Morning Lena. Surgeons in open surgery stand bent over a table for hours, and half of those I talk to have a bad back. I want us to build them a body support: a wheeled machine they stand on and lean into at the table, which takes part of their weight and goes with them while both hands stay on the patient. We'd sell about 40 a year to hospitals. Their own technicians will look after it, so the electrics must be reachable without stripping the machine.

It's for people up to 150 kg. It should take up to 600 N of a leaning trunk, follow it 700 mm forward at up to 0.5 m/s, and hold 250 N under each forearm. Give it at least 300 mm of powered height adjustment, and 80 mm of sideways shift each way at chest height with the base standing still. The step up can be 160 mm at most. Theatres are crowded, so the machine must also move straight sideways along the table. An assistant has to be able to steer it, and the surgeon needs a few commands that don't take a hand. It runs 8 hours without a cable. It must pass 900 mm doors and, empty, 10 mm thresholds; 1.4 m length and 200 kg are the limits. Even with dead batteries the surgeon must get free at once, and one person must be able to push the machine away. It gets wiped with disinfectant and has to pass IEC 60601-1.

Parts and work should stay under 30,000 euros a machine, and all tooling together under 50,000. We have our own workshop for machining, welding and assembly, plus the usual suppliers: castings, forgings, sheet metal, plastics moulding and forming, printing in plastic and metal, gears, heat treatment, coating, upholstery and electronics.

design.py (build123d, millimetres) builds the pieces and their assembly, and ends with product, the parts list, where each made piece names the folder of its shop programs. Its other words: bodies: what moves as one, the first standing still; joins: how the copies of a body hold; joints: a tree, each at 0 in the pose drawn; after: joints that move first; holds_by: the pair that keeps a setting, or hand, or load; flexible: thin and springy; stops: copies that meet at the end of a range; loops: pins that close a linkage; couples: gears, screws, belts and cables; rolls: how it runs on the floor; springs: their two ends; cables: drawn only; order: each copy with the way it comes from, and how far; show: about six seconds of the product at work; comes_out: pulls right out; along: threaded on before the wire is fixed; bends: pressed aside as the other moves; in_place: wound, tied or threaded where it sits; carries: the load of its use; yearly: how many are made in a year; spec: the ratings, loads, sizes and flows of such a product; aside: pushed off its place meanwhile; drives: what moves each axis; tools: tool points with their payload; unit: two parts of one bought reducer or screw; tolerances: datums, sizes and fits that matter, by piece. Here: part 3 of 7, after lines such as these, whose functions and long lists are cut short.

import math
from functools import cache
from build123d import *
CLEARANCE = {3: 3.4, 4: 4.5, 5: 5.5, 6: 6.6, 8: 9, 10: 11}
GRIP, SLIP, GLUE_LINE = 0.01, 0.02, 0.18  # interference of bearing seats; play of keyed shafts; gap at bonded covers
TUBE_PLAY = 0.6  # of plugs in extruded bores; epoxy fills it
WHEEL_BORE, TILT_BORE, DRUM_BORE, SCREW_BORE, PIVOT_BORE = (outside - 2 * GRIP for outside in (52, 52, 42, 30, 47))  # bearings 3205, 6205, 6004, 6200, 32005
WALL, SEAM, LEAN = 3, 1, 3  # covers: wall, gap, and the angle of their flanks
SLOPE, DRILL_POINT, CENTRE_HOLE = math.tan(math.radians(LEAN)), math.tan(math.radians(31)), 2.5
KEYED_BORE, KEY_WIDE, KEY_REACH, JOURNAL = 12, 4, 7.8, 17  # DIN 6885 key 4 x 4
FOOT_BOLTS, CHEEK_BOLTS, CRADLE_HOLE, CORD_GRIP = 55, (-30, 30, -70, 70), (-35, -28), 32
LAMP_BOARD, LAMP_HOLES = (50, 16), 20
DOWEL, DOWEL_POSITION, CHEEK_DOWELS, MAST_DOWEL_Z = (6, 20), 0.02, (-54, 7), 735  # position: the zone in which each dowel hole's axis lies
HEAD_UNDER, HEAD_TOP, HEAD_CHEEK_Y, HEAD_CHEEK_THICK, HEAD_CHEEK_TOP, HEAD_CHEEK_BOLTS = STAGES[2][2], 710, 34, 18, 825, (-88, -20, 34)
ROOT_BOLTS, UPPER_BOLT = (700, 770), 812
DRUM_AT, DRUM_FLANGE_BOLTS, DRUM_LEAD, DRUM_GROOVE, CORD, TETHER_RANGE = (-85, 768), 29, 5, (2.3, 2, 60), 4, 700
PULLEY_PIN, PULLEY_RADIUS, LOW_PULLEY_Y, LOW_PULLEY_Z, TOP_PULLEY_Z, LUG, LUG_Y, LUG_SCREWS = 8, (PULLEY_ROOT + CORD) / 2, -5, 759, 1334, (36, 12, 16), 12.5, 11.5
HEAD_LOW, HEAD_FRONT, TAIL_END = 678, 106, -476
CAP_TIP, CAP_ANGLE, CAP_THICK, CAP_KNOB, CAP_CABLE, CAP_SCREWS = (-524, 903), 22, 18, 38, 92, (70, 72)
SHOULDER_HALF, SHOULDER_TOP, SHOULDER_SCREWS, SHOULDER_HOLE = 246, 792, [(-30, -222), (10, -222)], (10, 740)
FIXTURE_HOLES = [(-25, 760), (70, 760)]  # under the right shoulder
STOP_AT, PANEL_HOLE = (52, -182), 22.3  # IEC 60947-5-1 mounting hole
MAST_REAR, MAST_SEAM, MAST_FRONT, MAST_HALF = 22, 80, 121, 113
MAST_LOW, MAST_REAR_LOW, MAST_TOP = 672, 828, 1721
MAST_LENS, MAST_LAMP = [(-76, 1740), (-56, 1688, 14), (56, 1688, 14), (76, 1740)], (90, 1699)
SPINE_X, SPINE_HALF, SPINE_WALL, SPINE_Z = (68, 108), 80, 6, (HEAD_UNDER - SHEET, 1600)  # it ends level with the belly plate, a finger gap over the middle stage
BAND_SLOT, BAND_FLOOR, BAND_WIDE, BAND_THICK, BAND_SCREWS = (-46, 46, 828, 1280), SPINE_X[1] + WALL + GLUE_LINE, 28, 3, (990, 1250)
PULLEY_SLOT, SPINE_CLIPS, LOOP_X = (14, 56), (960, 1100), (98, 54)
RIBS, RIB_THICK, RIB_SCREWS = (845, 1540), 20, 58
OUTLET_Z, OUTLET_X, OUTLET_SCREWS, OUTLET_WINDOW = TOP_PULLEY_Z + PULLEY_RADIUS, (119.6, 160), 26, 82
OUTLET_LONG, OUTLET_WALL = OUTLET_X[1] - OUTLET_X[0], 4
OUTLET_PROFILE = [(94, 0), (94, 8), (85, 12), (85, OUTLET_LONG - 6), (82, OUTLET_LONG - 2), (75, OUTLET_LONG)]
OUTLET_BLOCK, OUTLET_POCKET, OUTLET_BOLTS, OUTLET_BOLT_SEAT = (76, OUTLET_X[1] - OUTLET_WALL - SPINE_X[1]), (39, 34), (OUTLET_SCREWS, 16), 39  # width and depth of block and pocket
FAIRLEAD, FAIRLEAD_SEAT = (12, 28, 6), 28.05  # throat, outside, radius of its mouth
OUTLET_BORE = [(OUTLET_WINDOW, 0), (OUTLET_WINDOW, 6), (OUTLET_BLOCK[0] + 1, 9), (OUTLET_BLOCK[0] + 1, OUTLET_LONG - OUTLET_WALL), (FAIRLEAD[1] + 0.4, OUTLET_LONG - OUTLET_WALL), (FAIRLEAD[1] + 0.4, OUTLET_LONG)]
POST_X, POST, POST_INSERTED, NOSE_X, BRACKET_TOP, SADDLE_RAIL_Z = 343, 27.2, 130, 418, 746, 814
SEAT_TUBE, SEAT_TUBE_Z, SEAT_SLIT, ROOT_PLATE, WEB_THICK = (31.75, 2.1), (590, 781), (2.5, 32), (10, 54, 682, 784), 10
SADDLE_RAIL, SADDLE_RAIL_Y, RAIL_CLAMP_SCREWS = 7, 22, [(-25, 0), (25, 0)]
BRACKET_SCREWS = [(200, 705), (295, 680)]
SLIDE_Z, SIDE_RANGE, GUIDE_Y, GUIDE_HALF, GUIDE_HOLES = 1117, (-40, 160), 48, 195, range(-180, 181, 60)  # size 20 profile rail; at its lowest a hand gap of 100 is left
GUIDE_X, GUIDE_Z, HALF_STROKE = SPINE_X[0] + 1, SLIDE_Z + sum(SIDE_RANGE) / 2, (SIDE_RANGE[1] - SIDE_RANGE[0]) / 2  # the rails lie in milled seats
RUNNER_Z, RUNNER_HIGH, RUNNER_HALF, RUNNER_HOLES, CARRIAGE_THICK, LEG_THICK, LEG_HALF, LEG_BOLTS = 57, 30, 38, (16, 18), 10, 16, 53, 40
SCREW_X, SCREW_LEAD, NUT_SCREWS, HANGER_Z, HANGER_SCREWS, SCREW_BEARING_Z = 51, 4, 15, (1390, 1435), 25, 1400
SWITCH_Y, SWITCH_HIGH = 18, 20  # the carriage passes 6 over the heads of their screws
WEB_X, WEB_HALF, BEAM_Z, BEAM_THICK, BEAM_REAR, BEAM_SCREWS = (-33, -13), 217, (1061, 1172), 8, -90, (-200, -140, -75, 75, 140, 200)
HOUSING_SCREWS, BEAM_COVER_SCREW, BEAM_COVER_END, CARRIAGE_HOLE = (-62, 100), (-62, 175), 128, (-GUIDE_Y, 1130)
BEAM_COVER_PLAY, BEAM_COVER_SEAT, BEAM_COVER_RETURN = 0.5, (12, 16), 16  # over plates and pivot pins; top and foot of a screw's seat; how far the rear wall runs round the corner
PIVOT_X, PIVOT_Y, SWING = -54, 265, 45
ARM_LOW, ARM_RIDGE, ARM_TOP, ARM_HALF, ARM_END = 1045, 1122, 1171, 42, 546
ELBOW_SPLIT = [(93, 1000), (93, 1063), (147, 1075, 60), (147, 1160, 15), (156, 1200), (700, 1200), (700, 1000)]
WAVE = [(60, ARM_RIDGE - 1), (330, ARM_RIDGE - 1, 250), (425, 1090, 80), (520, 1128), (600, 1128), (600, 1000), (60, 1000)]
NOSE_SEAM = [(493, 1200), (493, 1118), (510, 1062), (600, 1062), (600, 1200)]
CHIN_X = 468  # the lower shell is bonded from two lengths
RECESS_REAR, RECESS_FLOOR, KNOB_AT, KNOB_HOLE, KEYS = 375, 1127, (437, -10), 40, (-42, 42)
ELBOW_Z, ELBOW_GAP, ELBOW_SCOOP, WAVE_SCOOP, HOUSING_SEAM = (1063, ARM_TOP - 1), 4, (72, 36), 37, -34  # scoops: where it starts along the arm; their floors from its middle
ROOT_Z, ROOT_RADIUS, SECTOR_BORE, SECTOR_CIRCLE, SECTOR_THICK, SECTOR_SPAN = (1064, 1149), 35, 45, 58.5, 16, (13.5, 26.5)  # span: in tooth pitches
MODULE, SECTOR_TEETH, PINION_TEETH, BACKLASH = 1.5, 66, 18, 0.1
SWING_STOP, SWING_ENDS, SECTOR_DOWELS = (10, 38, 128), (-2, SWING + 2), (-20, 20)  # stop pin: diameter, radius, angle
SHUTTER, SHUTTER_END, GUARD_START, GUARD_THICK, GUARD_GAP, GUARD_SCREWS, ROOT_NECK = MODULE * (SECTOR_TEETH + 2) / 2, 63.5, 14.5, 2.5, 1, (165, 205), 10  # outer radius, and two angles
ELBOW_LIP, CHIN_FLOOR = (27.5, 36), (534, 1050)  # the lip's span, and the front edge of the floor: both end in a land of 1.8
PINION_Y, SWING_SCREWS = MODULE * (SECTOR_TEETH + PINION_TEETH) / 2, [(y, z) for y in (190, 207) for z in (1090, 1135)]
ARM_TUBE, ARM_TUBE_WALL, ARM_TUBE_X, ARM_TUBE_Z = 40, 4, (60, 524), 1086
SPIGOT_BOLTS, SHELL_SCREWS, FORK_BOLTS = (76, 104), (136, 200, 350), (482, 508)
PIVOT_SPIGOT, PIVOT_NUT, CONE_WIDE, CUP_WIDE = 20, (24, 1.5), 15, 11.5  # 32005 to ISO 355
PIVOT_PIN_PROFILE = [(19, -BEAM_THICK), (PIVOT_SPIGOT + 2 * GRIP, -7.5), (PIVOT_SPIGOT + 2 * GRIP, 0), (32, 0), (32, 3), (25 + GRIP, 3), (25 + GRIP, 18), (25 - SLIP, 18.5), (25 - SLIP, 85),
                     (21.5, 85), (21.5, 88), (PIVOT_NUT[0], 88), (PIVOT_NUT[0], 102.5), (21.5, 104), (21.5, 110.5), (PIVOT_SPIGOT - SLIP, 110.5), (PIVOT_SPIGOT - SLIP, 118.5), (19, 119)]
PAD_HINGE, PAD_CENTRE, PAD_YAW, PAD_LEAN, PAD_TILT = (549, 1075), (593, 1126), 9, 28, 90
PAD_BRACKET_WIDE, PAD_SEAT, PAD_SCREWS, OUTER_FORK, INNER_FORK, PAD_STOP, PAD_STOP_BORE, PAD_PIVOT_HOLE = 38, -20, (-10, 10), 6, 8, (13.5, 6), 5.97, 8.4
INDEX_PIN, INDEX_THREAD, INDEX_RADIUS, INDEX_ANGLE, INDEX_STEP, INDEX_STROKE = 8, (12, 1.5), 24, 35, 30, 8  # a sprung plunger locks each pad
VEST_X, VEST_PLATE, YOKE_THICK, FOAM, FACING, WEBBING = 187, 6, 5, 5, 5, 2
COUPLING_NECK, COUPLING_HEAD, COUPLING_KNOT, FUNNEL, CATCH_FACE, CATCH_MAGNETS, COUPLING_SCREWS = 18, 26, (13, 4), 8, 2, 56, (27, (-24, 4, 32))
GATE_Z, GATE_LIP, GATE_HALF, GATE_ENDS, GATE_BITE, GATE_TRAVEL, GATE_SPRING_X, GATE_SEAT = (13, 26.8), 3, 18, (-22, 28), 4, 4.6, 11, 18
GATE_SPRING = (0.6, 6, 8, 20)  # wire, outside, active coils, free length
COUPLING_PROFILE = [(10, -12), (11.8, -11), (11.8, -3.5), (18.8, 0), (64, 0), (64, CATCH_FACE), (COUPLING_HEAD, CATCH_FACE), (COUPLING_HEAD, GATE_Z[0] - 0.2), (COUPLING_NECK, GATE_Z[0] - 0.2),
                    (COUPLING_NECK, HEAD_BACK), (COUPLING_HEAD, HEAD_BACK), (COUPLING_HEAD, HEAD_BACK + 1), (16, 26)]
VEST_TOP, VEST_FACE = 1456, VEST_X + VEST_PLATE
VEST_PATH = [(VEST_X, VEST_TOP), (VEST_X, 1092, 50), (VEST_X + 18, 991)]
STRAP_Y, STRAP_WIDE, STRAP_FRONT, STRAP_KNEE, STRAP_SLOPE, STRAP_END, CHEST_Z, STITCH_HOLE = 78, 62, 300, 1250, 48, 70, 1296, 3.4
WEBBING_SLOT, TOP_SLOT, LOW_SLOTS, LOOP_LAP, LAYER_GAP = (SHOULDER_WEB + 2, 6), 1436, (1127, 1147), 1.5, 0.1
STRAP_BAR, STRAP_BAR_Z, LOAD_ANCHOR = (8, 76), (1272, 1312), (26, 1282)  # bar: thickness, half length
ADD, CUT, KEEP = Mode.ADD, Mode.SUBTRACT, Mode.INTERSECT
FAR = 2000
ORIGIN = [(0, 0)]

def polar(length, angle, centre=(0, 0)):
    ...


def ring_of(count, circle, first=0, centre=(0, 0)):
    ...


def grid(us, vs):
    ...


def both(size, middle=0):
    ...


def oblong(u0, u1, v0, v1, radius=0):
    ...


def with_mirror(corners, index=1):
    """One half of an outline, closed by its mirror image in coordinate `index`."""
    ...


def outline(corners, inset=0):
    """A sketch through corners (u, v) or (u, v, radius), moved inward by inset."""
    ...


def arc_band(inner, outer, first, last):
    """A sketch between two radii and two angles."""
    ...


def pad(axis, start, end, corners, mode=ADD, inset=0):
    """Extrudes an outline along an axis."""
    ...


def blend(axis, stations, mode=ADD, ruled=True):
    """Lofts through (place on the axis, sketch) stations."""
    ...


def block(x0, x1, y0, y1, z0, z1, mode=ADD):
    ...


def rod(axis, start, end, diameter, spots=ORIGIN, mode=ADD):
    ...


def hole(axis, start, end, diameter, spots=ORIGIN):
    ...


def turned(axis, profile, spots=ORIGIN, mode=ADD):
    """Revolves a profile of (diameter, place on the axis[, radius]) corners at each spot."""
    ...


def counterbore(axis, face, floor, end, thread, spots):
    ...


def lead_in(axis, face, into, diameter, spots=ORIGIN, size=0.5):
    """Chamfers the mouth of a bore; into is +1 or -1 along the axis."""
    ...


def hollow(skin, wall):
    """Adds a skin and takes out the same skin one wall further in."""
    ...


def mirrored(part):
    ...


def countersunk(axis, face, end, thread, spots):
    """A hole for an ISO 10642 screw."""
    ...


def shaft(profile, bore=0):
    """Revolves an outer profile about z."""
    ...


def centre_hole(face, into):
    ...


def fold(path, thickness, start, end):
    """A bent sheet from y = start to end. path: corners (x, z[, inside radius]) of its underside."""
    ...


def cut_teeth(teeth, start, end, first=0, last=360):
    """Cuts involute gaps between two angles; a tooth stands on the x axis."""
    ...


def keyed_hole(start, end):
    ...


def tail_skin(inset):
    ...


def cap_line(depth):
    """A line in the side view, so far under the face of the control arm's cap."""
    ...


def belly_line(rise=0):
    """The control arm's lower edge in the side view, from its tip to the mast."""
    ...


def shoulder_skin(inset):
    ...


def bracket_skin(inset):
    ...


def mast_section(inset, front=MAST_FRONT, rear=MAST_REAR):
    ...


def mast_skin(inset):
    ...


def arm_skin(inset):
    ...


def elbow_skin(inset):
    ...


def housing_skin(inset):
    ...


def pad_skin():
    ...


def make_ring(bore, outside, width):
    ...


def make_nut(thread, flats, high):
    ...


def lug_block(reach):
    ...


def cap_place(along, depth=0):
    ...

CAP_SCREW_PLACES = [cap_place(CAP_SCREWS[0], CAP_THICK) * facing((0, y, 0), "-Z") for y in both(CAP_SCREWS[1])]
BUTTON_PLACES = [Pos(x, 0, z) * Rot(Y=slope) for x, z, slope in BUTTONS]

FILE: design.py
def tail_cuts():
    """What is trimmed off the control arm's shell: under its edge and round the mast."""
    mast = with_mirror([(MAST_REAR - 1.5, 77, 14), (MAST_REAR + 18, MAST_HALF - 3.5, 12), (MAST_SEAM, MAST_HALF + 1.5, 12), (160, MAST_HALF + 1.5)])
    return [*belly_line()[:2], (-52, HEAD_LOW), (-52, HEAD_TOP + 4, 9), (200, HEAD_TOP + 4), (200, 600), (-700, 600)], mast


def control_skin(inset):
    """The control arm, flattened where its cap sits."""
    with BuildPart() as skin:
        add(tail_skin(inset))
        pad("Y", -FAR, FAR, [*cap_line(CAP_THICK + inset), (-620, 1200)], CUT)
        seat = min(skin.faces().filter_by(GeomType.PLANE), key=lambda f: f.normal_at().get_angle(Plane(cap_place(0)).z_dir))
        fillet(seat.edges().filter_by(GeomType.LINE, reverse=True), 5 - inset)
    return skin.part


def make_control_shell():
    under, mast = tail_cuts()
    with BuildPart() as shell:
        hollow(control_skin, WALL)
        block(TAIL_END, HEAD_FRONT - WALL, -148.2, 148.2, 0, FAR, KEEP)
        pad("Y", -FAR, FAR, under, CUT)
        pad("Z", 700, 900, mast, CUT)
        with Locations(*BUTTON_PLACES):
            Cylinder(8.1, 20, mode=CUT)
        with Locations(cap_place(CAP_CABLE, CAP_THICK)):
            Cylinder(8, 10, mode=CUT)
        with Locations(*CAP_SCREW_PLACES):
            Cylinder(CLEARANCE[4] / 2, 10, mode=CUT)
        hole("Y", -FAR, 0, 12, [SHOULDER_HOLE])
        hole("Y", -FAR, 0, CLEARANCE[5], FIXTURE_HOLES)
    return shell.part


def make_control_cap():
    with BuildPart() as outline_block:
        blend("Z", [(z, outline(with_mirror([(0, 72, 30), (60, 112, 60), (200, 130)]), inset)) for z, inset in ((GLUE_LINE - CAP_THICK, 0), (-3, 1), (0, 4))])
    with BuildPart() as pocket:
        pad("Z", -CAP_THICK, -WALL, oblong(10, 105, -58, 58, 22))
        rod("Z", -5, 1, KNOB_HOLE + 0.2, [(CAP_KNOB, 0)])
        rod("Z", -CAP_THICK, 9 - CAP_THICK, 5, with_mirror([CAP_SCREWS]))
    with BuildPart() as cap:
        add(cap_place(0) * outline_block.part)
        add(tail_skin(-0.5), mode=KEEP)
        add(cap_place(0) * pocket.part, mode=CUT)
    return cap.part


@cache
def shoulder():
    with BuildPart() as piece:
        hollow(shoulder_skin, WALL)
        rod("Z", HEAD_TOP, HEAD_TOP + 14, 12, SHOULDER_SCREWS)
        with BuildPart():
            for x, y in SHOULDER_SCREWS:
                block(*both(2, x), y, -260, HEAD_TOP, HEAD_TOP + 14)
            add(shoulder_skin(WALL / 2), mode=KEEP)
        hole("Z", HEAD_TOP, HEAD_TOP + 14, 5, SHOULDER_SCREWS)
        add(tail_skin(-GLUE_LINE), mode=CUT)
        with BuildPart():
            add(tail_skin(-0.6))
            block(HEAD_FRONT - WALL + GLUE_LINE, HEAD_FRONT + 1, -FAR, 0, 0, FAR, KEEP)
        block(-FAR, HEAD_FRONT + 1, -FAR, -MAST_HALF - 1, HEAD_LOW, FAR, KEEP)
    return piece.part


def make_right_shoulder():
    with BuildPart() as piece:
        add(shoulder())
        hole("Z", 700, 900, PANEL_HOLE, [STOP_AT])
    return piece.part


def make_left_shoulder():
    return mirrored(shoulder())


def make_stop_body():
    with BuildPart() as body:
        shaft([(21, -52), (21, -14), (22, -14), (22, 0), (29, 0), (29, 3), (24, 4), (24, 16)])
    return body.part


def make_stop_head():
    with BuildPart() as head:
        turned("Z", [(0, 16), (29, 16, 1.5), (38, 41, 3), (0, 42)])
    return head.part


def make_button():
    with BuildPart() as button:
        shaft([(15, -26), (15, -10), (16, -10), (16, 0), (25, 0), (22, 2.5), (17, 2.5), (17, 3)])
    return button.part


def make_hand_controller():
    with BuildPart() as base:
        shaft([(KNOB_HOLE, -10), (KNOB_HOLE, 0), (56, 0), (54, 4), (30, 4), (30, 5)])
    return base.part


def make_key():
    with BuildPart() as key:
        pad("Z", 0, 1.5, oblong(-8, 8, -13, 13, 5))
        chamfer(key.edges().group_by(Axis.Z)[-1], 0.7)
    return key.part


def make_controller_cap():
    with BuildPart() as cap:
        turned("Z", [(0, 5), (48, 5, 1), (43, 20, 20), (49, 34, 3), (0, 32)])
    return cap.part


# ---------------------------------------------------------------- mast
def spine_slots():
    """The windows of the low and the top pulley."""
    wide, long = PULLEY_SLOT
    return [oblong(*both(wide / 2, y), *both(long / 2, z), wide / 2) for y, z in ((LOW_PULLEY_Y, LOW_PULLEY_Z), (0, TOP_PULLEY_Z))]


def rail_seats():
    """The rails lie against the inner shoulders."""
    return [oblong(side * (GUIDE_Y - 10), side * (GUIDE_Y + 10.5), *both(GUIDE_HALF + 4, GUIDE_Z), 4) for side in (-1, 1)]


def make_spine():
    (rear, front), (low, top) = SPINE_X, SPINE_Z
    back, face = (rear, rear + SPINE_WALL), (front - SPINE_WALL, front)
    with BuildPart() as spine:
        pad("Z", low, top, oblong(rear, front, *both(SPINE_HALF)))
        pad("Z", low, top, oblong(rear, front, *both(SPINE_HALF)), CUT, SPINE_WALL)
        for seat in rail_seats():
            pad("X", rear, GUIDE_X, seat, CUT)
        hole("X", rear, front, CLEARANCE[10], grid(both(HEAD_CHEEK_Y), ROOT_BOLTS))
        hole("X", rear, front, CLEARANCE[8], grid(both(HEAD_CHEEK_Y), [UPPER_BOLT]))
        hole("X", *back, DOWEL[0] + 0.2, grid(both(HEAD_CHEEK_Y), [MAST_DOWEL_Z]))
        for wall, slot, screws in zip((back, face), spine_slots(), (spots_of("Lug screw", "X")[:4], spots_of("Lug screw", "X")[4:])):
            pad("X", *wall, slot, CUT)
            hole("X", *wall, 5, screws)
        for name, diameter, wall in (("Guide screw", 5, back), ("Hanger screw", 5, back), ("Mast screw", 4, back), ("Switch screw", 3, back), ("End stop screw", 5, back),
                                     ("Outlet bolt", 5, face), ("Band screw", 4, face)):
            hole("X", *wall, diameter, spots_of(name, "X"))
    return spine.part


def make_spine_block():
    with BuildPart() as filler:
        block(SPINE_X[0] + SPINE_WALL + 0.05, SPINE_X[1] - SPINE_WALL + 0.05 - TUBE_PLAY, -10, 10, SPINE_Z[0], UPPER_BOLT + 16)
        hole("X", *SPINE_X, CLEARANCE[10], grid([0], ROOT_BOLTS))
        hole("X", *SPINE_X, CLEARANCE[8], [(0, UPPER_BOLT)])
    return filler.part


def make_mast_rib():
    with BuildPart() as rib:
        pad("Z", *both(RIB_THICK / 2), mast_section(WALL + 0.05))
        block(SPINE_X[0], FAR, *both(SPINE_HALF + 0.2), -20, 20, CUT)
        block(SPINE_X[1] - 8, FAR, -FAR, FAR, -20, 20, CUT)
        pad("Z", -20, 20, oblong(31, SPINE_X[0] + 10, -46, 46, 6), CUT)
        for side in (1, -1):
            pad("Z", -20, 20, oblong(56, 92, *both(9, side * (SPINE_HALF + 15)), 6), CUT)  # cable ways
        hole("X", 0, FAR, CLEARANCE[4], grid(both(RIB_SCREWS), [0]))
    return rib.part


def mast_front_cuts():
    return [oblong(*both(ROOT_PLATE[1] + 3), MAST_LOW - 30, ROOT_PLATE[3] + 3, 6), oblong(*both(OUTLET_WINDOW / 2), *both(OUTLET_WINDOW / 2, OUTLET_Z), OUTLET_WINDOW / 2), MAST_LENS]


SLOT_HALF = LEG_HALF + HALF_STROKE + 7


def mast_rear_cuts():
    return [oblong(*both(LEG_THICK / 2 + 2, y), *both(SLOT_HALF, GUIDE_Z), 6) for y in both(GUIDE_Y)]


def make_slot_brush():
    """Its bristles are parted where the carriage's leg stands."""
    with BuildPart() as brush:
        block(0, 1.5, *both(LEG_THICK / 2 + 8), *both(SLOT_HALF + 4))
        pad("X", 0, 1.5, oblong(*both(LEG_THICK / 2), *both(LEG_HALF + 1, SLIDE_Z - GUIDE_Z), 4), CUT)
    return brush.part

def make_mast_front():
    with BuildPart() as shell:
        hollow(mast_skin, WALL)
        block(MAST_SEAM + SEAM / 2, FAR, -FAR, FAR, MAST_LOW, FAR, KEEP)
        for window in mast_front_cuts():
            pad("X", 0, 200, window, CUT)
        hole("X", 0, 200, CLEARANCE[4], grid([0], BAND_SCREWS))
    return shell.part


def make_mast_rear():
    with BuildPart() as shell:
        hollow(mast_skin, WALL)
        block(0, MAST_SEAM - SEAM / 2, -FAR, FAR, MAST_REAR_LOW, FAR, KEEP)
        for slot in mast_rear_cuts():
            pad("X", 0, 200, slot, CUT)
        countersunk("X", MAST_REAR, MAST_REAR + WALL, 4, grid(both(RIB_SCREWS), RIBS))
    return shell.part


def make_mast_lens():
    x, z = MAST_LAMP
    with BuildPart() as lens:
        hollow(mast_skin, WALL)
        pad("X", MAST_SEAM + SEAM / 2, 200, MAST_LENS, KEEP, 0.1)
        with BuildPart():
            rod("X", x, 200, 6, grid(both(LAMP_HOLES), [z]))
            add(mast_skin(WALL / 2), mode=KEEP)
        hole("X", x, x + 7, 1.7, grid(both(LAMP_HOLES), [z]))
    return lens.part


def make_mast_band():
    with BuildPart() as band:
        pad("X", 0, BAND_THICK, oblong(*both(BAND_WIDE / 2), BAND_SLOT[2] + 10, BAND_SLOT[3] - 10, 2))
        countersunk("X", BAND_THICK, 0, 4, grid([0], BAND_SCREWS))
    return band.part


def make_outlet_block():
    """z is 0 on the spine; y runs up it."""
    (outside, high), (wide, deep) = OUTLET_BLOCK, OUTLET_POCKET
    with BuildPart() as stand:
        rod("Z", 0, high, outside)
        pad("Z", 0, deep, oblong(*both(wide / 2), -outside, wide / 2, 7), CUT)
        hole("Z", 0, high, FAIRLEAD_SEAT)
        counterbore("Z", high, OUTLET_BOLT_SEAT, 0, 5, grid(*map(both, OUTLET_BOLTS)))
        hole("Z", high - 10, high, 4, grid(both(OUTLET_SCREWS), [0]))
    return stand.part


def make_outlet():
    with BuildPart() as outlet:
        turned("Z", [*OUTLET_PROFILE, *OUTLET_BORE[::-1]])
        countersunk("Z", OUTLET_LONG, OUTLET_LONG - OUTLET_WALL, 4, grid(both(OUTLET_SCREWS), [0]))
    return outlet.part


def make_fairlead():
    (throat, outside, mouth), floor, face = FAIRLEAD, OUTLET_POCKET[1], OUTLET_X[1] - SPINE_X[1]
    with BuildPart() as fairlead:
        turned("Z", [(throat, floor - 2, 3), (outside + 4, floor - 2), (outside + 4, floor), (outside, floor), (outside, face - 0.5), (outside - 1, face), (throat, face, mouth)])
    return fairlead.part


# ---------------------------------------------------------------- saddle
def make_root_plate():
    thick, half, low, top = ROOT_PLATE
    with BuildPart() as plate:
        pad("X", 0, thick, oblong(-half, half, low, top, 6))
        hole("X", 0, thick, CLEARANCE[10], grid(both(HEAD_CHEEK_Y), ROOT_BOLTS))
    return plate.part


def make_saddle_web():
    root, tip = SPINE_X[1] + ROOT_PLATE[0], POST_X - SEAT_TUBE[0] / 2
    with BuildPart() as web:
        pad("Y", *both(WEB_THICK / 2), [(root, ROOT_PLATE[2] + 7), (tip, SEAT_TUBE_Z[0] + 25), (tip, BRACKET_TOP - 12), (180, BRACKET_TOP - 12, 30), (root, ROOT_PLATE[3] - 7)])
        hole("Y", -10, 10, CLEARANCE[4], BRACKET_SCREWS)
    return web.part


def make_seat_tube():
    outside, wall = SEAT_TUBE
    wide, long = SEAT_SLIT
    with BuildPart() as tube:
        shaft([(outside, z) for z in SEAT_TUBE_Z], outside - 2 * wall)
        pad("X", -outside, 0, oblong(*both(wide / 2), SEAT_TUBE_Z[1] - long, SEAT_TUBE_Z[1] + 5, wide / 2), CUT)
    return tube.part


def make_seat_collar():
    with BuildPart() as collar:
        rod("Z", -14, 0, 40)
        pad("Z", -14, 0, oblong(-34, -14, -11, 11, 3))
        hole("Z", -14, 0, SEAT_TUBE[0])
        block(-40, 0, -1, 1, -14, 0, CUT)
        rod("Y", -17, 17, 11, [(-27, -7)])
        pad("Z", -12, -2, [(-31, -15), (-31, -23, 4), (8, -32, 25), (33, -12, 2), (30, -10, 1), (7, -27, 22), (-21, -20, 3), (-21, -15)])  # lever
    return collar.part


def make_seat_post():
    top = SEAT_TUBE_Z[1]
    with BuildPart() as post:
        shaft([(POST - 2, top - POST_INSERTED), (POST, top - POST_INSERTED + 1), (POST, top), (34, top), (36, top + 10), (30, top + 22)], 22)
        pad("Z", top + 22, SADDLE_RAIL_Z - 1, oblong(-32, 32, -28, 28, 8))
        hole("Z", top + 20, SADDLE_RAIL_Z, CLEARANCE[6], RAIL_CLAMP_SCREWS)
        hole("X", -40, 40, SADDLE_RAIL, grid(both(SADDLE_RAIL_Y), [SADDLE_RAIL_Z]))
    return post.part


def make_rail_clamp():
    with BuildPart() as clamp:
        pad("Z", 1, 9, oblong(-32, 32, -28, 28, 8))
        hole("Z", 1, 9, 6, RAIL_CLAMP_SCREWS)
        hole("X", -40, 40, SADDLE_RAIL, grid(both(SADDLE_RAIL_Y), [0]))
    return clamp.part


@cache
def make_saddle():
    # x from the post, half width, underside and top over the rails
    rows = [(-128, 30, 59, 71), (-122, 56, 51, 77), (-105, 76, 39, 80), (-75, 83, 29, 80), (-40, 70, 25, 73), (-5, 46, 25, 63),
            (40, 30, 25, 57), (90, 24, 21, 51), (135, 22, 17, 45), (153, 17, 17, 42), (160, 9, 22, 37)]
    with BuildPart() as saddle:
        blend("X", [(x, outline(with_mirror([(half, low, 2), (0.9 * half, top, min(0.6 * half, 0.7 * (top - low)))], 0))) for x, half, low, top in rows], ruled=False)
        pad("Z", 6, 40, oblong(-98, -66, -46, 46, 14))
    return saddle.part


def make_saddle_rails():
    with BuildPart() as rails:
        for side in (1, -1):
            with BuildLine() as run:
                FilletPolyline((-84, side * 30, 14), (-55, side * SADDLE_RAIL_Y, 0), (48, side * SADDLE_RAIL_Y, 0), (88, side * 9, 30), radius=14)
            sweep(Face(Wire.make_circle(SADDLE_RAIL / 2, Plane(run.wire() @ 0, z_dir=run.wire() % 0))), run.wire())
        block(80, 96, -14, 14, 17, 30)
        add(make_saddle(), mode=CUT)
    return rails.part


@cache
def bracket_half():
    with BuildPart() as half:
        hollow(bracket_skin, WALL)
        with BuildPart():
            rod("Y", -100, -WEB_THICK / 2, 15, BRACKET_SCREWS)
            add(bracket_skin(WALL / 2), mode=KEEP)
        block(0, FAR, -FAR, -SEAM / 4, 0, FAR, KEEP)
        pad("Z", 600, 900, mast_section(-0.6), CUT)
        block(0, MAST_FRONT - 8, -FAR, FAR, 0, FAR, CUT)
        rod("Z", BRACKET_TOP - 1, BRACKET_TOP + 3, 52, [(POST_X, 0)])
        hole("Z", 700, 800, SEAT_TUBE[0] + 2, [(POST_X, 0)])
        block(0, FAR, -SEAM / 4, FAR, 0, FAR, CUT)
    return half.part


def make_right_bracket_shell():
    with BuildPart() as shell:
        add(bracket_half())
        hole("Y", -WEB_THICK / 2, -WEB_THICK / 2 - 12, 5, BRACKET_SCREWS)
    return shell.part


def make_left_bracket_shell():
    with BuildPart() as shell:
        add(mirrored(bracket_half()))
        counterbore("Y", 100, WEB_THICK / 2 + 4, 0, 4, BRACKET_SCREWS)
    return shell.part


# ---------------------------------------------------------------- side support slide
CARRIAGE_FACE = GUIDE_X - RUNNER_HIGH


def make_guide_rail():
    """x from its seat, z from the middle."""
    with BuildPart() as rail:
        pad("Z", *both(GUIDE_HALF), with_mirror([(0, 10), (-6, 10), (-8, 8), (-11, 8), (-13, 10), (-17.5, 10)]))
        counterbore("X", -17.5, -9, 0, 5, grid([0], GUIDE_HOLES))
    return rail.part


def make_runner():
    with BuildPart() as runner:
        block(-RUNNER_HIGH, -4.6, -22, 22, -25, 25)
        block(-RUNNER_HIGH + 0.5, -4.6, -21.5, 21.5, *both(RUNNER_HALF))
        pad("Z", -50, 50, with_mirror([(0, 10), (-6, 10), (-8, 8), (-11, 8), (-13, 10), (-17.5, 10)]), CUT, -0.03)
        hole("X", -RUNNER_HIGH, -RUNNER_HIGH + 8, 5, grid(both(RUNNER_HOLES[0]), both(RUNNER_HOLES[1])))
    return runner.part


def make_carriage():
    back = CARRIAGE_FACE - CARRIAGE_THICK
    with BuildPart() as carriage:
        pad("X", back, CARRIAGE_FACE, oblong(-72, 72, *both(88, SLIDE_Z), 8))
        for y in both(GUIDE_Y):
            pad("X", WEB_X[1], back, oblong(*both(LEG_THICK / 2 - 0.5, y), *both(LEG_HALF, SLIDE_Z), 4))
        hole("X", WEB_X[1], WEB_X[1] + 19, 8, grid(both(GUIDE_Y), both(LEG_BOLTS, SLIDE_Z)))
        pad("X", WEB_X[1], CARRIAGE_FACE, oblong(-100, CARRIAGE_HOLE[0] + 17, *both(9, CARRIAGE_HOLE[1]), 8.5), CUT)  # the cable is laid in from the side
        countersunk("X", back, CARRIAGE_FACE, 5, spots_of("Carriage screw", "X"))
    return carriage.part


def make_lead_screw():
    with BuildPart() as screw:
        shaft([(14, SLIDE_Z + SIDE_RANGE[0] - 25), (16, SLIDE_Z + SIDE_RANGE[0] - 24), (16, SCREW_BEARING_Z), (10, SCREW_BEARING_Z), (10, HANGER_Z[1] - 3)])
        with BuildPart(mode=CUT):
            add(Pos(Z=HANGER_Z[1]) * make_flat_shaft())
    return screw.part


@cache
def make_flat_shaft():
    with BuildPart() as output:
        rod("Z", -16, 6, 6)
        block(2.5, 4, -4, 4, -16, 0, CUT)
    return output.part


def make_lead_nut():
    with BuildPart() as nut:
        pad("Z", -15, 15, oblong(CARRIAGE_FACE - SCREW_X, 14, -22, 22, 2))
        hole("Z", -15, 15, 16.1)
        hole("X", CARRIAGE_FACE - SCREW_X, CARRIAGE_FACE - SCREW_X + 10, 5, grid(both(NUT_SCREWS), [0]))
    return nut.part


def make_screw_hanger():
    low, top = HANGER_Z
    with BuildPart() as hanger:
        pad("Z", low, top, oblong(-19, SPINE_X[0] - SCREW_X, -34, 34, 2))
        hole("Z", low, top, 24)
        hole("Z", SCREW_BEARING_Z, top, SCREW_BORE)
        lead_in("Z", top, -1, SCREW_BORE)
        hole("Z", top - 10, top, 4, grid([0], both(HANGER_SCREWS)))
        hole("X", -20, 20, CLEARANCE[5], grid(both(HANGER_SCREWS), [low + 8, low + 24]))
    return hanger.part


BEARING_SLEEVE = (24, 29.9, HANGER_Z[1] - SCREW_BEARING_Z - 9)


def make_bearing_sleeve():
    return make_ring(*BEARING_SLEEVE)


def make_end_stop():
    with BuildPart() as stop:
        lug_block(LUG[0] / 2)
    return stop.part


def make_side_gearmotor():
    with BuildPart() as motor:
        pad("Z", 0, 4, oblong(-16, 16, -31, 31, 6))
        shaft([(32, 4), (32, 42), (31, 42), (31, 43), (32, 43), (32, 104), (31, 104), (31, 105), (32, 105), (32, 132), (28, 132), (28, 150)])
        rod("Z", -2, 0, BEARING_SLEEVE[0] - 0.1)
        hole("Z", -2, 6, 6.1)
        hole("Z", 0, 4, CLEARANCE[4], grid([0], both(HANGER_SCREWS)))
    return motor.part


def make_limit_switch():
    """Its face looks along x at the runner's flank, which passes 2 from it; the rail lies 14 away."""
    with BuildPart() as switch:
        block(-6, 6, -10, 10, 0, SWITCH_HIGH)
        hole("Z", 0, SWITCH_HIGH, CLEARANCE[3], grid([0], both(5)))
    return switch.part


def make_beam_web():
    with BuildPart() as web:
        pad("X", *WEB_X, oblong(*both(WEB_HALF), *BEAM_Z))
        hole("X", *WEB_X, CLEARANCE[8], grid(both(GUIDE_Y), both(LEG_BOLTS, SLIDE_Z)))
        countersunk("X", WEB_X[1], WEB_X[0], 5, with_mirror(SWING_SCREWS, 0))
        hole("X", *WEB_X, CORD_GRIP, [CARRIAGE_HOLE])  # passes a plug
        hole("X", WEB_X[1], WEB_X[1] - 9, 4, spots_of("Guard screw", "X"))
        for face, into in zip(BEAM_Z, (15, -15)):
            hole("Z", face, face + into, 6, grid([sum(WEB_X) / 2], BEAM_SCREWS))
    return web.part


def beam_end(out):
    """The left end of a beam plate, grown by out. Its ear roofs the guard."""
    radius, (x, y) = PIVOT_X - BEAM_REAR + out, polar(SHUTTER + 6 + out, -8, (PIVOT_X, PIVOT_Y))
    return [(PIVOT_X + 0.6 * radius, PIVOT_Y + radius, radius), (x, y, 8 + out), (WEB_X[1] + GUARD_THICK + out, PIVOT_Y - 38 - out, 20)]


def make_beam_plate():
    radius, (pin, reach, angle) = PIVOT_X - BEAM_REAR, SWING_STOP
    with BuildSketch() as slots:  # they stop the arms
        for side in (-1, 1):
            SlotArc(Edge.make_three_point_arc(*(polar(reach, -side * (angle - turn), (PIVOT_X, side * PIVOT_Y)) for turn in (SWING_ENDS[0], SWING / 2, SWING_ENDS[1]))), pin + 0.2)
    with BuildPart() as plate:
        pad("Z", 0, BEAM_THICK, with_mirror([(BEAM_REAR, PIVOT_Y + radius, radius), *beam_end(0)]))
        hole("Z", 0, BEAM_THICK, PIVOT_SPIGOT, grid([PIVOT_X], both(PIVOT_Y)))
        extrude(slots.sketch, amount=BEAM_THICK, mode=CUT)
        countersunk("Z", BEAM_THICK, 0, 6, grid([sum(WEB_X) / 2], BEAM_SCREWS))
        hole("Z", 0, BEAM_THICK, 4, with_mirror([HOUSING_SCREWS, BEAM_COVER_SCREW]))
        hole("X", BEAM_REAR, BEAM_REAR + 9, 4, [(0, BEAM_THICK / 2)])
    return plate.part


# ---------------------------------------------------------------- side support covers
BEAM_UNDER, BEAM_OVER = BEAM_Z[0] - BEAM_THICK, BEAM_Z[1] + BEAM_THICK


def housing_half(way):
    seat = BEAM_OVER if way > 0 else BEAM_UNDER
    with BuildPart() as half:
        hollow(housing_skin, WALL)
        with BuildPart():
            rod("Z", seat, seat + way * 80, 15, with_mirror([HOUSING_SCREWS]))
            add(housing_skin(WALL / 2), mode=KEEP)
        counterbore("Z", seat + way * 80, seat + way * 4, seat, 4, with_mirror([HOUSING_SCREWS]))
        for side in (1, -1):
            block(BEAM_REAR - 11.5, WEB_X[1] + 5, side * 112, side * 200, BEAM_UNDER - WALL - 0.5, BEAM_OVER + WALL + 0.5, CUT)
        with BuildPart(mode=CUT):  # seam
            block(*both(SEAM / 2, HOUSING_SEAM), -FAR, FAR, -FAR, FAR)
            add(housing_skin(0.8), mode=CUT)
        block(0, 40, *both(GUIDE_Y + 11), BEAM_UNDER - 14, BEAM_OVER, CUT)
        block(-FAR, FAR, -FAR, FAR, SLIDE_Z + way * SEAM / 4, SLIDE_Z + way * 200, KEEP)
    return half.part


def make_housing_top():
    return housing_half(1)


def make_housing_bottom():
    return housing_half(-1)


def make_beam_cover():
    """The right one; turned over it serves on the left. Its flanges clear the beam, and spring onto a ramped seat under each screw."""
    rear, high, end = BEAM_REAR - 11, (BEAM_OVER - BEAM_UNDER) / 2, [(x, -y, radius) for x, y, radius in beam_end(2)]
    corner, screw, (top, foot) = -PIVOT_Y + 6, [(BEAM_COVER_SCREW[0], -BEAM_COVER_SCREW[1])], BEAM_COVER_SEAT
    tip = corner - BEAM_COVER_RETURN
    with BuildPart() as cover:
        pad("Z", *both(high + WALL), [(rear, -BEAM_COVER_END), (rear, end[0][1], 42), *end, (end[-1][0], -BEAM_COVER_END)])
        chamfer(cover.edges().group_by(Axis.Z)[0] + cover.edges().group_by(Axis.Z)[-1], 1.2)
        pad("Z", *both(high + BEAM_COVER_PLAY), [(rear + WALL, 0), (rear + WALL, corner), (rear + 2 * WALL, tip), (rear, tip), (rear, -FAR), (FAR, -FAR), (FAR, 0)], CUT)
        block(-FAR, 0, -FAR, corner, *both(high - BEAM_THICK + 1), CUT)
        for way in (1, -1):
            seat, flange = way * high, way * (high + BEAM_COVER_PLAY)
            turned("Z", [(0, seat), (top, seat), (foot, flange), (0, flange)], screw)
        hole("Z", -FAR, FAR, CLEARANCE[4], screw)
    return cover.part


def make_pivot_guard():
    """About the right pivot; turned over it serves on the left."""
    inner, face, ends = SHUTTER + GUARD_GAP, WEB_X[1] - PIVOT_X, both((BEAM_Z[1] - BEAM_Z[0] - SEAM) / 2)
    with BuildPart() as guard:
        block(face, face + GUARD_THICK, 0, PIVOT_Y - BEAM_COVER_END, *ends)
        hole("Z", *ends, 2 * inner, ORIGIN)
        pad("Z", *ends, arc_band(inner, inner + GUARD_THICK, GUARD_START, math.degrees(math.acos(face / inner))))
        hole("X", face, FAR, CLEARANCE[4], [(PIVOT_Y - y, 0) for y in GUARD_SCREWS])
    return guard.part


# ---------------------------------------------------------------- side arms
TUBE_LOW, TUBE_TOP = both(ARM_TUBE / 2, ARM_TUBE_Z)


SECTOR_SCREWS, DOWEL_SPOTS = ring_of(3, SECTOR_CIRCLE, 60), [polar(SECTOR_CIRCLE / 2, angle) for angle in SECTOR_DOWELS]
TUBE_PLUG = ARM_TUBE - 2 * ARM_TUBE_WALL - TUBE_PLAY


def make_arm_root():
    """Each bearing's cup is pressed against a shoulder; the spigot bears on the tube's upper wall."""
    (low, top), half, roof = ROOT_Z, TUBE_PLUG / 2, TUBE_TOP - ARM_TUBE_WALL - 0.05
    with BuildPart() as root:
        rod("Z", low, top, 2 * ROOT_RADIUS)
        pad("Z", low, TUBE_TOP + 2, with_mirror([(0, ROOT_NECK), (ARM_TUBE_X[0] - 4, ROOT_NECK, 10), (ARM_TUBE_X[0] + 2, half), (120, half, 3)]))
        fillet([e for e in root.edges().filter_by(Axis.Z) if 20 < e.center().X < 40 and abs(e.center().Y) > 5], 10)
        for face, away in ((roof, top), (roof - TUBE_PLUG, low)):
            block(ARM_TUBE_X[0], FAR, -FAR, FAR, face, away, CUT)
        hole("Z", low, top, 41)
        for face, into in ((low, 1), (top, -1)):
            hole("Z", face, face + into * CONE_WIDE, PIVOT_BORE)
            lead_in("Z", face, into, PIVOT_BORE)
        hole("Z", top - 12, top, 5, SECTOR_SCREWS)
        hole("Z", top - 12, top, DOWEL[0], DOWEL_SPOTS)
        hole("Z", low, top, 8, grid(SPIGOT_BOLTS, [0]))
    return root.part


def make_pivot_pin():
    """The upper cone slides on it; a nut sets the preload before the arm is fitted."""
    with BuildPart() as pin:
        shaft(PIVOT_PIN_PROFILE)
        centre_hole(PIVOT_PIN_PROFILE[-1][1], -1)
    return pin.part


def make_pivot_cone():
    """With its rollers; its back face lies at z = 0."""
    with BuildPart() as cone:
        shaft([(37.5, 0), (37.5, 1), (43.4, 2.5), (42.9, CONE_WIDE - CUP_WIDE), (37.1, CONE_WIDE - 1), (32, CONE_WIDE)], 25)
    return cone.part


def make_pivot_cup():
    with BuildPart() as cup:
        turned("Z", [(43, CONE_WIDE - CUP_WIDE), (47, CONE_WIDE - CUP_WIDE), (47, CONE_WIDE), (36.65, CONE_WIDE)])
    return cup.part


@cache
def sector_blank(stock=0):
    """stock: what is left in the diameters of the holes for dowels and stop pin, to be ground after hardening."""
    first, last = (k * 360 / SECTOR_TEETH for k in SECTOR_SPAN)
    with BuildPart() as blank:
        rod("Z", 0, SECTOR_THICK, MODULE * (SECTOR_TEETH + 2))
        pad("Z", 0, SECTOR_THICK, [(0, 0), polar(80, first), polar(80, last)], KEEP)
        rod("Z", 0, SECTOR_THICK, 2 * ROOT_RADIUS)
        fillet([e for e in blank.edges().filter_by(Axis.Z) if e.center().Y > 1 and math.hypot(e.center().X, e.center().Y) < ROOT_RADIUS + 1], 5.5)
        for diameter, spots in ((SECTOR_BORE, ORIGIN), (CLEARANCE[5], SECTOR_SCREWS), (DOWEL[0] - stock, DOWEL_SPOTS),
                                (SWING_STOP[0] - stock, [polar(*SWING_STOP[1:])])):
            hole("Z", 0, SECTOR_THICK, diameter, spots)
    return blank.part


def make_sector():
    with BuildPart() as sector:
        add(sector_blank())
        cut_teeth(SECTOR_TEETH, 0, SECTOR_THICK, *((k + more) * 360 / SECTOR_TEETH for k, more in zip(SECTOR_SPAN, (-0.5, 0.5))))
    return sector.part


def make_pinion():
    with BuildPart() as pinion:
        rod("Z", 0, SECTOR_THICK, MODULE * (PINION_TEETH + 2))
        cut_teeth(PINION_TEETH, 0, SECTOR_THICK)
        keyed_hole(0, SECTOR_THICK)
    return pinion.part


def make_swing_gearmotor(side):
    """In the place of the right (-1) or left (1) arm's pinion."""
    centre, half = side * (PIVOT_Y - PINION_Y), WEB_X[0] - PIVOT_X
    with BuildPart() as motor:
        pad("Z", 1077, ROOT_Z[1] - 5, [(x, centre + side * y, radius) for x, y, radius in ((-half - 10, -half, 2), (half, -half, 2), (half, half, 9), (-half - 10, half, 2))])
        turned("Y", [(d, centre - side * y) for d, y in ((0, 0), (40, 0), (40, 66), (38, 66), (38, 68), (40, 68), (40, 135), (36, 135), (36, 172), (0, 172))], [(0, 1106)])
        hole("Z", ROOT_Z[1] - 13, ROOT_Z[1], JOURNAL + 0.1, [(0, centre)])
        hole("X", half, half - 12, 5, [(side * y, z) for y, z in SWING_SCREWS])
    return motor.part


def make_arm_tube():
    with BuildPart() as tube:
        pad("X", *ARM_TUBE_X, oblong(*both(ARM_TUBE / 2), TUBE_LOW, TUBE_TOP))
        pad("X", *ARM_TUBE_X, oblong(*both(ARM_TUBE / 2), TUBE_LOW, TUBE_TOP), CUT, ARM_TUBE_WALL)
        hole("Z", ARM_TUBE_Z, TUBE_TOP, CLEARANCE[8], grid(SPIGOT_BOLTS, [0]))
        hole("Z", TUBE_LOW, TUBE_TOP, CLEARANCE[4], grid(SHELL_SCREWS, [0]))
        hole("Y", -FAR, FAR, CLEARANCE[6], grid(FORK_BOLTS, [ARM_TUBE_Z]))
    return tube.part


def make_tube_plug():
    half, floor = TUBE_PLUG / 2, TUBE_LOW + ARM_TUBE_WALL + 0.05
    with BuildPart() as plug:
        pad("Y", *both(half), oblong(FORK_BOLTS[0] - 12, ARM_TUBE_X[1], floor, floor + TUBE_PLUG, 2))
        hole("Y", *both(half), CLEARANCE[6], grid(FORK_BOLTS, [ARM_TUBE_Z]))
    return plug.part


def fork_cheek(thick, pivot, bolts):
    x, z = PAD_HINGE
    with BuildPart() as cheek:
        pad("Y", *both(thick / 2), [(FORK_BOLTS[0] - 12, TUBE_LOW + 4, 4), (x - 30, TUBE_LOW + 4, 20), (x - 12, z - 21, 15), (x + 15, z - 21, 21), (x + 37, z + 20, 12),
                                    (x + 19, TUBE_TOP - 2, 20), (FORK_BOLTS[0] - 12, TUBE_TOP - 2, 4)])
        hole("Y", -5, 5, pivot, [PAD_HINGE])
        hole("Y", -5, 5, bolts, grid(FORK_BOLTS, [ARM_TUBE_Z]))
    return cheek.part


INDEX_AT = polar(INDEX_RADIUS, INDEX_ANGLE, PAD_HINGE)


def make_inner_fork():
    with BuildPart() as cheek:
        add(fork_cheek(INNER_FORK, 8, 6))
        hole("Y", -5, 5, INDEX_THREAD[0], [INDEX_AT])
    return cheek.part


def make_index_plunger():
    with BuildPart() as body:
        rod("Z", 0.5 - INNER_FORK, 0, INDEX_THREAD[0])
        add(make_nut(INDEX_PIN, 14, 8))
        hole("Z", -INNER_FORK, 8, INDEX_PIN + 0.05)
    return body.part


def make_index_pin():
    tip = 0.5 - INNER_FORK - INDEX_STROKE
    with BuildPart() as pin:
        turned("Z", [(0, tip), (INDEX_PIN - 1, tip), (INDEX_PIN, tip + 0.5), (INDEX_PIN, 8), (13, 8), (13, 13, 2), (21, 15, 1), (21, 20, 2), (0, 20)])
    return pin.part


def make_outer_fork():
    (x, z), (radius, pin) = PAD_HINGE, PAD_STOP
    with BuildPart() as cheek:
        add(fork_cheek(OUTER_FORK, PAD_PIVOT_HOLE, CLEARANCE[6]))
        with BuildPart(mode=CUT):  # the stop pin's slot
            rod("Y", -5, 5, 2 * radius + pin + 0.2, [PAD_HINGE])
            hole("Y", -5, 5, 2 * radius - pin - 0.2, [PAD_HINGE])
            block(x - 30, x, -5, 5, z, z + 30, KEEP)
            rod("Y", -5, 5, pin + 0.2, [polar(radius, angle, PAD_HINGE) for angle in (180, 180 - PAD_TILT)])
    return cheek.part


def make_friction_washer():
    return make_ring(8.4, 20, (ARM_TUBE - PAD_BRACKET_WIDE) / 2)


PAD_FRAME = Pos(PAD_CENTRE[0], 0, PAD_CENTRE[1]) * Rot(Y=PAD_LEAN)
PAD_POST = (PAD_FRAME.inverse() * Pos(PAD_HINGE[0], 0, PAD_HINGE[1])).position


def cushion_place(side):
    return Pos(PAD_CENTRE[0], 0, PAD_CENTRE[1]) * Rot(Z=side * PAD_YAW) * Rot(Y=PAD_LEAN)


def make_pad_bracket():
    """In the pad's frame, before its yaw."""
    x, z = PAD_POST.X, PAD_POST.Z
    with BuildPart() as bracket:
        pad("Y", *both(PAD_BRACKET_WIDE / 2), [(x - 10, z - 19, 19), (x + 19, z - 19, 19), (x + 19, z + 10, 30), (16, PAD_SEAT, 1), (x - 6, PAD_SEAT, 1), (x - 33, z + 13, 9)])
        hole("Y", -FAR, FAR, PAD_PIVOT_HOLE, [(x, z)])
        hole("Y", -FAR, FAR, PAD_STOP_BORE, [polar(PAD_STOP[0], 180 + PAD_LEAN, (x, z))])
        hole("Y", -FAR, FAR, INDEX_PIN + 0.1, [polar(INDEX_RADIUS, PAD_LEAN + INDEX_ANGLE + angle, (x, z)) for angle in range(0, PAD_TILT + 1, INDEX_STEP)])
        hole("Z", PAD_SEAT, PAD_SEAT - 13, 5, grid([-2], PAD_SCREWS))
    return bracket.part


@cache
def make_right_pad_tray():
    with BuildPart() as lower:
        add(pad_skin())
        block(-FAR, FAR, -FAR, FAR, -FAR, 0, KEEP)
    with BuildPart() as tray:
        add(PAD_FRAME.inverse() * cushion_place(-1) * lower.part)
        blend("Z", [(PAD_SEAT, outline(oblong(-22, 18, -22, 22, 4))), (-8, outline(oblong(-26, 24, -34, 34, 6)))])
        counterbore("Z", 10, PAD_SEAT + 8, PAD_SEAT, 5, grid([-2], PAD_SCREWS))
    return tray.part


def make_left_pad_tray():
    return mirrored(make_right_pad_tray())


def make_cushion():
    with BuildPart() as cushion:
        add(pad_skin())
        block(-FAR, FAR, -FAR, FAR, 0, FAR, KEEP)
    return cushion.part


def shell_boss(skin, start, end, xs):
    with BuildPart() as boss:
        rod("Z", start, end, 14, grid(xs, [0]))
        add(skin(WALL / 2), mode=KEEP)
    add(boss.part)


@cache
def make_right_elbow():
    (low, top), way, lip = ELBOW_Z, ARM_TUBE / 2 + GUARD_GAP, WEB_X[1] - PIVOT_X + 6
    with BuildPart() as elbow:
        hollow(elbow_skin, WALL)
        shell_boss(elbow_skin, TUBE_TOP, 1200, SHELL_SCREWS[:1])
        hole("Z", TUBE_TOP, TUBE_TOP + 10, 5, grid(SHELL_SCREWS[:1], [0]))
        pad("Y", -FAR, FAR, ELBOW_SPLIT, CUT, -ELBOW_GAP)
        pad("Z", low, top, [(-60, 12), (0, 12), (0, way), (lip, way), (lip, 60), (-60, 60)], CUT)  # its rear wall ends behind the beam cover's
        with BuildPart():  # the shutter, its roof, and the lip that follows the guard
            pad("Z", low, top, arc_band(SHUTTER - GUARD_THICK, SHUTTER, -70, 0))
            add(elbow_skin(WALL / 2), mode=KEEP)
            pad("Z", low, top, arc_band(SHUTTER - GUARD_THICK, SHUTTER, 0, SHUTTER_END))
            pad("Z", top - WALL, top, arc_band(ROOT_RADIUS, SHUTTER, 0, SHUTTER_END))
            block(lip, lip + WALL, *ELBOW_LIP, low, top)
        pad("Z", low, top, arc_band(SHUTTER, SHUTTER + GUARD_THICK + 2 * GUARD_GAP, GUARD_START + SWING_ENDS[0] - 1.5, SHUTTER_END), CUT)
        block(0, FAR, *both(way), low, low + WALL, CUT)
        block(0, SHUTTER, *both(ROOT_NECK + GUARD_GAP), low, TUBE_TOP + 10, CUT)  # for the root's neck and the cable
        hole("Z", low, top, 2 * (ROOT_RADIUS + GUARD_GAP))
    return elbow.part


@cache
def arm_shell():
    """The window for the pad's fork is narrower in the chin, which keeps its outer wall whole."""
    start, outer, inner, seam = ARM_TUBE_X[1] - 2, *(ARM_TUBE / 2 + thick + 1 for thick in (OUTER_FORK, INNER_FORK)), NOSE_SEAM[2][1] - SEAM / 4
    with BuildPart() as shell:
        hollow(arm_skin, WALL)
        pad("Y", -FAR, FAR, ELBOW_SPLIT, KEEP)
        block(start, FAR, *both(inner), seam, TUBE_TOP + 8, CUT)
        pad("Y", -outer, inner, [(start, seam), (start, CHIN_FLOOR[1]), CHIN_FLOOR, (CHIN_FLOOR[0], ARM_LOW), (FAR, ARM_LOW), (FAR, seam)], CUT)
    return shell.part


@cache
def make_right_upper_shell():
    with BuildPart() as shell:
        add(arm_shell())
        pad("Y", -FAR, FAR, WAVE, CUT, -SEAM / 2)
        pad("Y", -FAR, FAR, NOSE_SEAM, CUT)
        shell_boss(arm_skin, TUBE_TOP, 1200, SHELL_SCREWS[1:])
        hole("Z", TUBE_TOP, TUBE_TOP + 10, 5, grid(SHELL_SCREWS[1:], [0]))
        hole("Z", RECESS_FLOOR - 10, RECESS_FLOOR + 1, KNOB_HOLE + 0.2, [KNOB_AT])
        hole("Z", RECESS_FLOOR - 5, RECESS_FLOOR + 1, 6, [(KNOB_AT[0] + x, KNOB_AT[1]) for x in KEYS])  # for the keys' leads
    return shell.part


def lower_arm_shell(start, end):
    add(arm_shell())
    pad("Y", -FAR, FAR, WAVE, KEEP)
    pad("Y", -FAR, FAR, NOSE_SEAM, CUT, -SEAM / 2)
    block(start, end, -FAR, FAR, 0, FAR, KEEP)

@cache
def make_right_chin():
    with BuildPart() as chin:
        lower_arm_shell(CHIN_X, FAR)
    return chin.part


def make_left_chin():
    return mirrored(make_right_chin())


@cache
def make_right_lower_shell():
    with BuildPart() as shell:
        lower_arm_shell(0, CHIN_X)
        shell_boss(arm_skin, 1000, TUBE_LOW, SHELL_SCREWS)
        counterbore("Z", 1000, TUBE_LOW - 12, TUBE_LOW, 4, grid(SHELL_SCREWS, [0]))
    return shell.part


@cache
def make_right_nose():
    with BuildPart() as nose:
        add(arm_shell())
        pad("Y", -FAR, FAR, NOSE_SEAM, KEEP)
        block(PAD_HINGE[0] - 9, FAR, -FAR, 0, 0, PAD_HINGE[1] + 10, CUT)  # clears the pad bolt's head
    return nose.part


def make_left_elbow():
    return mirrored(make_right_elbow())


def make_left_upper_shell():
    return mirrored(make_right_upper_shell())


def make_left_lower_shell():
    return mirrored(make_right_lower_shell())


def make_left_nose():
    return mirrored(make_right_nose())


# ---------------------------------------------------------------- vest
def make_coupling():
    pocket, floor = COUPLING_KNOT
    with BuildPart() as coupling:
        shaft(COUPLING_PROFILE)
        hole("Z", -FAR, FAR, CORD + 0.5)
        lead_in("Z", COUPLING_PROFILE[0][1], 1, CORD + 0.5, size=2)
        turned("Z", [(0, floor - pocket / 2 * DRILL_POINT), (pocket, floor), (pocket, 30), (0, 30)], mode=CUT)
    return coupling.part


GATE_MIDDLE, GATE_SPRING_LONG = sum(GATE_Z) / 2, GATE_ENDS[1] + GATE_TRAVEL - GATE_SEAT
MAGNET_SPOTS = ring_of(4, CATCH_MAGNETS, 45)


def make_catch():
    """About the stud's axis; z is 0 on the outlet's face, y runs up the vest."""
    top, roof = VEST_X - OUTLET_X[1], GATE_ENDS[1] + GATE_TRAVEL
    with BuildPart() as catch:
        pad("Z", CATCH_FACE, top, oblong(-35, 35, -35, roof + 8, 12))
        pad("Z", GATE_Z[0], top, oblong(*both(GATE_HALF + 0.1), GATE_ENDS[0], roof, 4.5), CUT)
        hole("Z", 0, top, COUPLING_HEAD + 0.4)
        lead_in("Z", CATCH_FACE, 1, COUPLING_HEAD + 0.4, size=FUNNEL)
        hole("Z", CATCH_FACE, CATCH_FACE + 3.1, 6.1, MAGNET_SPOTS)
        hole("Z", top - 12, top, 4, grid(both(COUPLING_SCREWS[0]), COUPLING_SCREWS[1]))
        hole("Y", roof, roof + 8, 3.2, [(0, GATE_MIDDLE)])
    return catch.part


def make_gate():
    """The stud's cone lifts it; only the release cord lifts it again."""
    (low, top), bore = GATE_Z, COUPLING_HEAD + 0.4
    with BuildPart() as gate:
        pad("Z", low, top, oblong(*both(GATE_HALF), *GATE_ENDS, 4.5))
        pad("Z", low, top, oblong(*both(bore / 2), -GATE_TRAVEL - bore / 2, bore / 2 - GATE_BITE, bore / 2), CUT)
        pad("Z", low + GATE_LIP, top, oblong(*both(bore / 2 + 0.5), -GATE_TRAVEL - bore / 2 - 0.5, bore / 2 + 0.5, bore / 2), CUT)
        hole("Y", GATE_SEAT, GATE_ENDS[1], GATE_SPRING[1] + 0.6, grid(both(GATE_SPRING_X), [GATE_MIDDLE]))
        hole("Z", low, top, 6.5, [(0, GATE_SEAT + 2)])  # for the release cord's knot
        hole("Y", GATE_SEAT + 2, GATE_ENDS[1], 2.2, [(0, GATE_MIDDLE)])
    return gate.part


def make_gate_spring():
    wire, outside = GATE_SPRING[:2]
    return make_ring(outside - 2 * wire, outside, GATE_SPRING_LONG)


def make_release_tab():
    with BuildPart() as tab:
        pad("X", -2, 2, [(-5, 0, 2), (-11, -26, 4), (11, -26, 4), (5, 0, 2)])
        hole("Z", -8, 0, 2.2)
    return tab.part


def make_vest_plate():
    wide, high = WEBBING_SLOT
    with BuildPart() as plate:
        fold(VEST_PATH, VEST_PLATE, -120, 120)
        pad("X", 0, 300, with_mirror([(100, 980), (100, 1180, 20), (66, 1225, 30), (66, 1330, 30), (102, 1400, 20), (102, VEST_TOP, 10), (58, VEST_TOP, 15), (0, 1425, 30)], 0), KEEP)
        hole("X", 0, 300, 7, grid([0], range(1195, 1316, 29)))
        for y, z in grid(both(STRAP_Y), (TOP_SLOT, *LOW_SLOTS)):
            pad("X", 0, 300, oblong(*both(wide / 2, y), *both(high / 2, z), 2), CUT)
        hole("X", 0, 300, CLEARANCE[5], spots_of("Webbing screw", "X"))
        countersunk("X", VEST_FACE, VEST_X, 4, spots_of("Coupling screw", "X"))
        hole("X", 0, 300, STITCH_HOLE, with_mirror(grid((54, 70, 86), (1405,)) + grid((46, 58), (1325, 1340)), 0))
        with Locations(BELT), GridLocations(30, 40, 6, 2):
            Cylinder(STITCH_HOLE / 2, 3 * VEST_PLATE, mode=CUT)
    return plate.part


def make_strap_bar():
    thick, half = STRAP_BAR
    with BuildPart() as bar:
        pad("Y", *both(half), oblong(-thick, 0, *STRAP_BAR_Z, WEBBING))
        hole("X", -thick, 0, 5, spots_of("Webbing screw", "X"))
    return bar.part
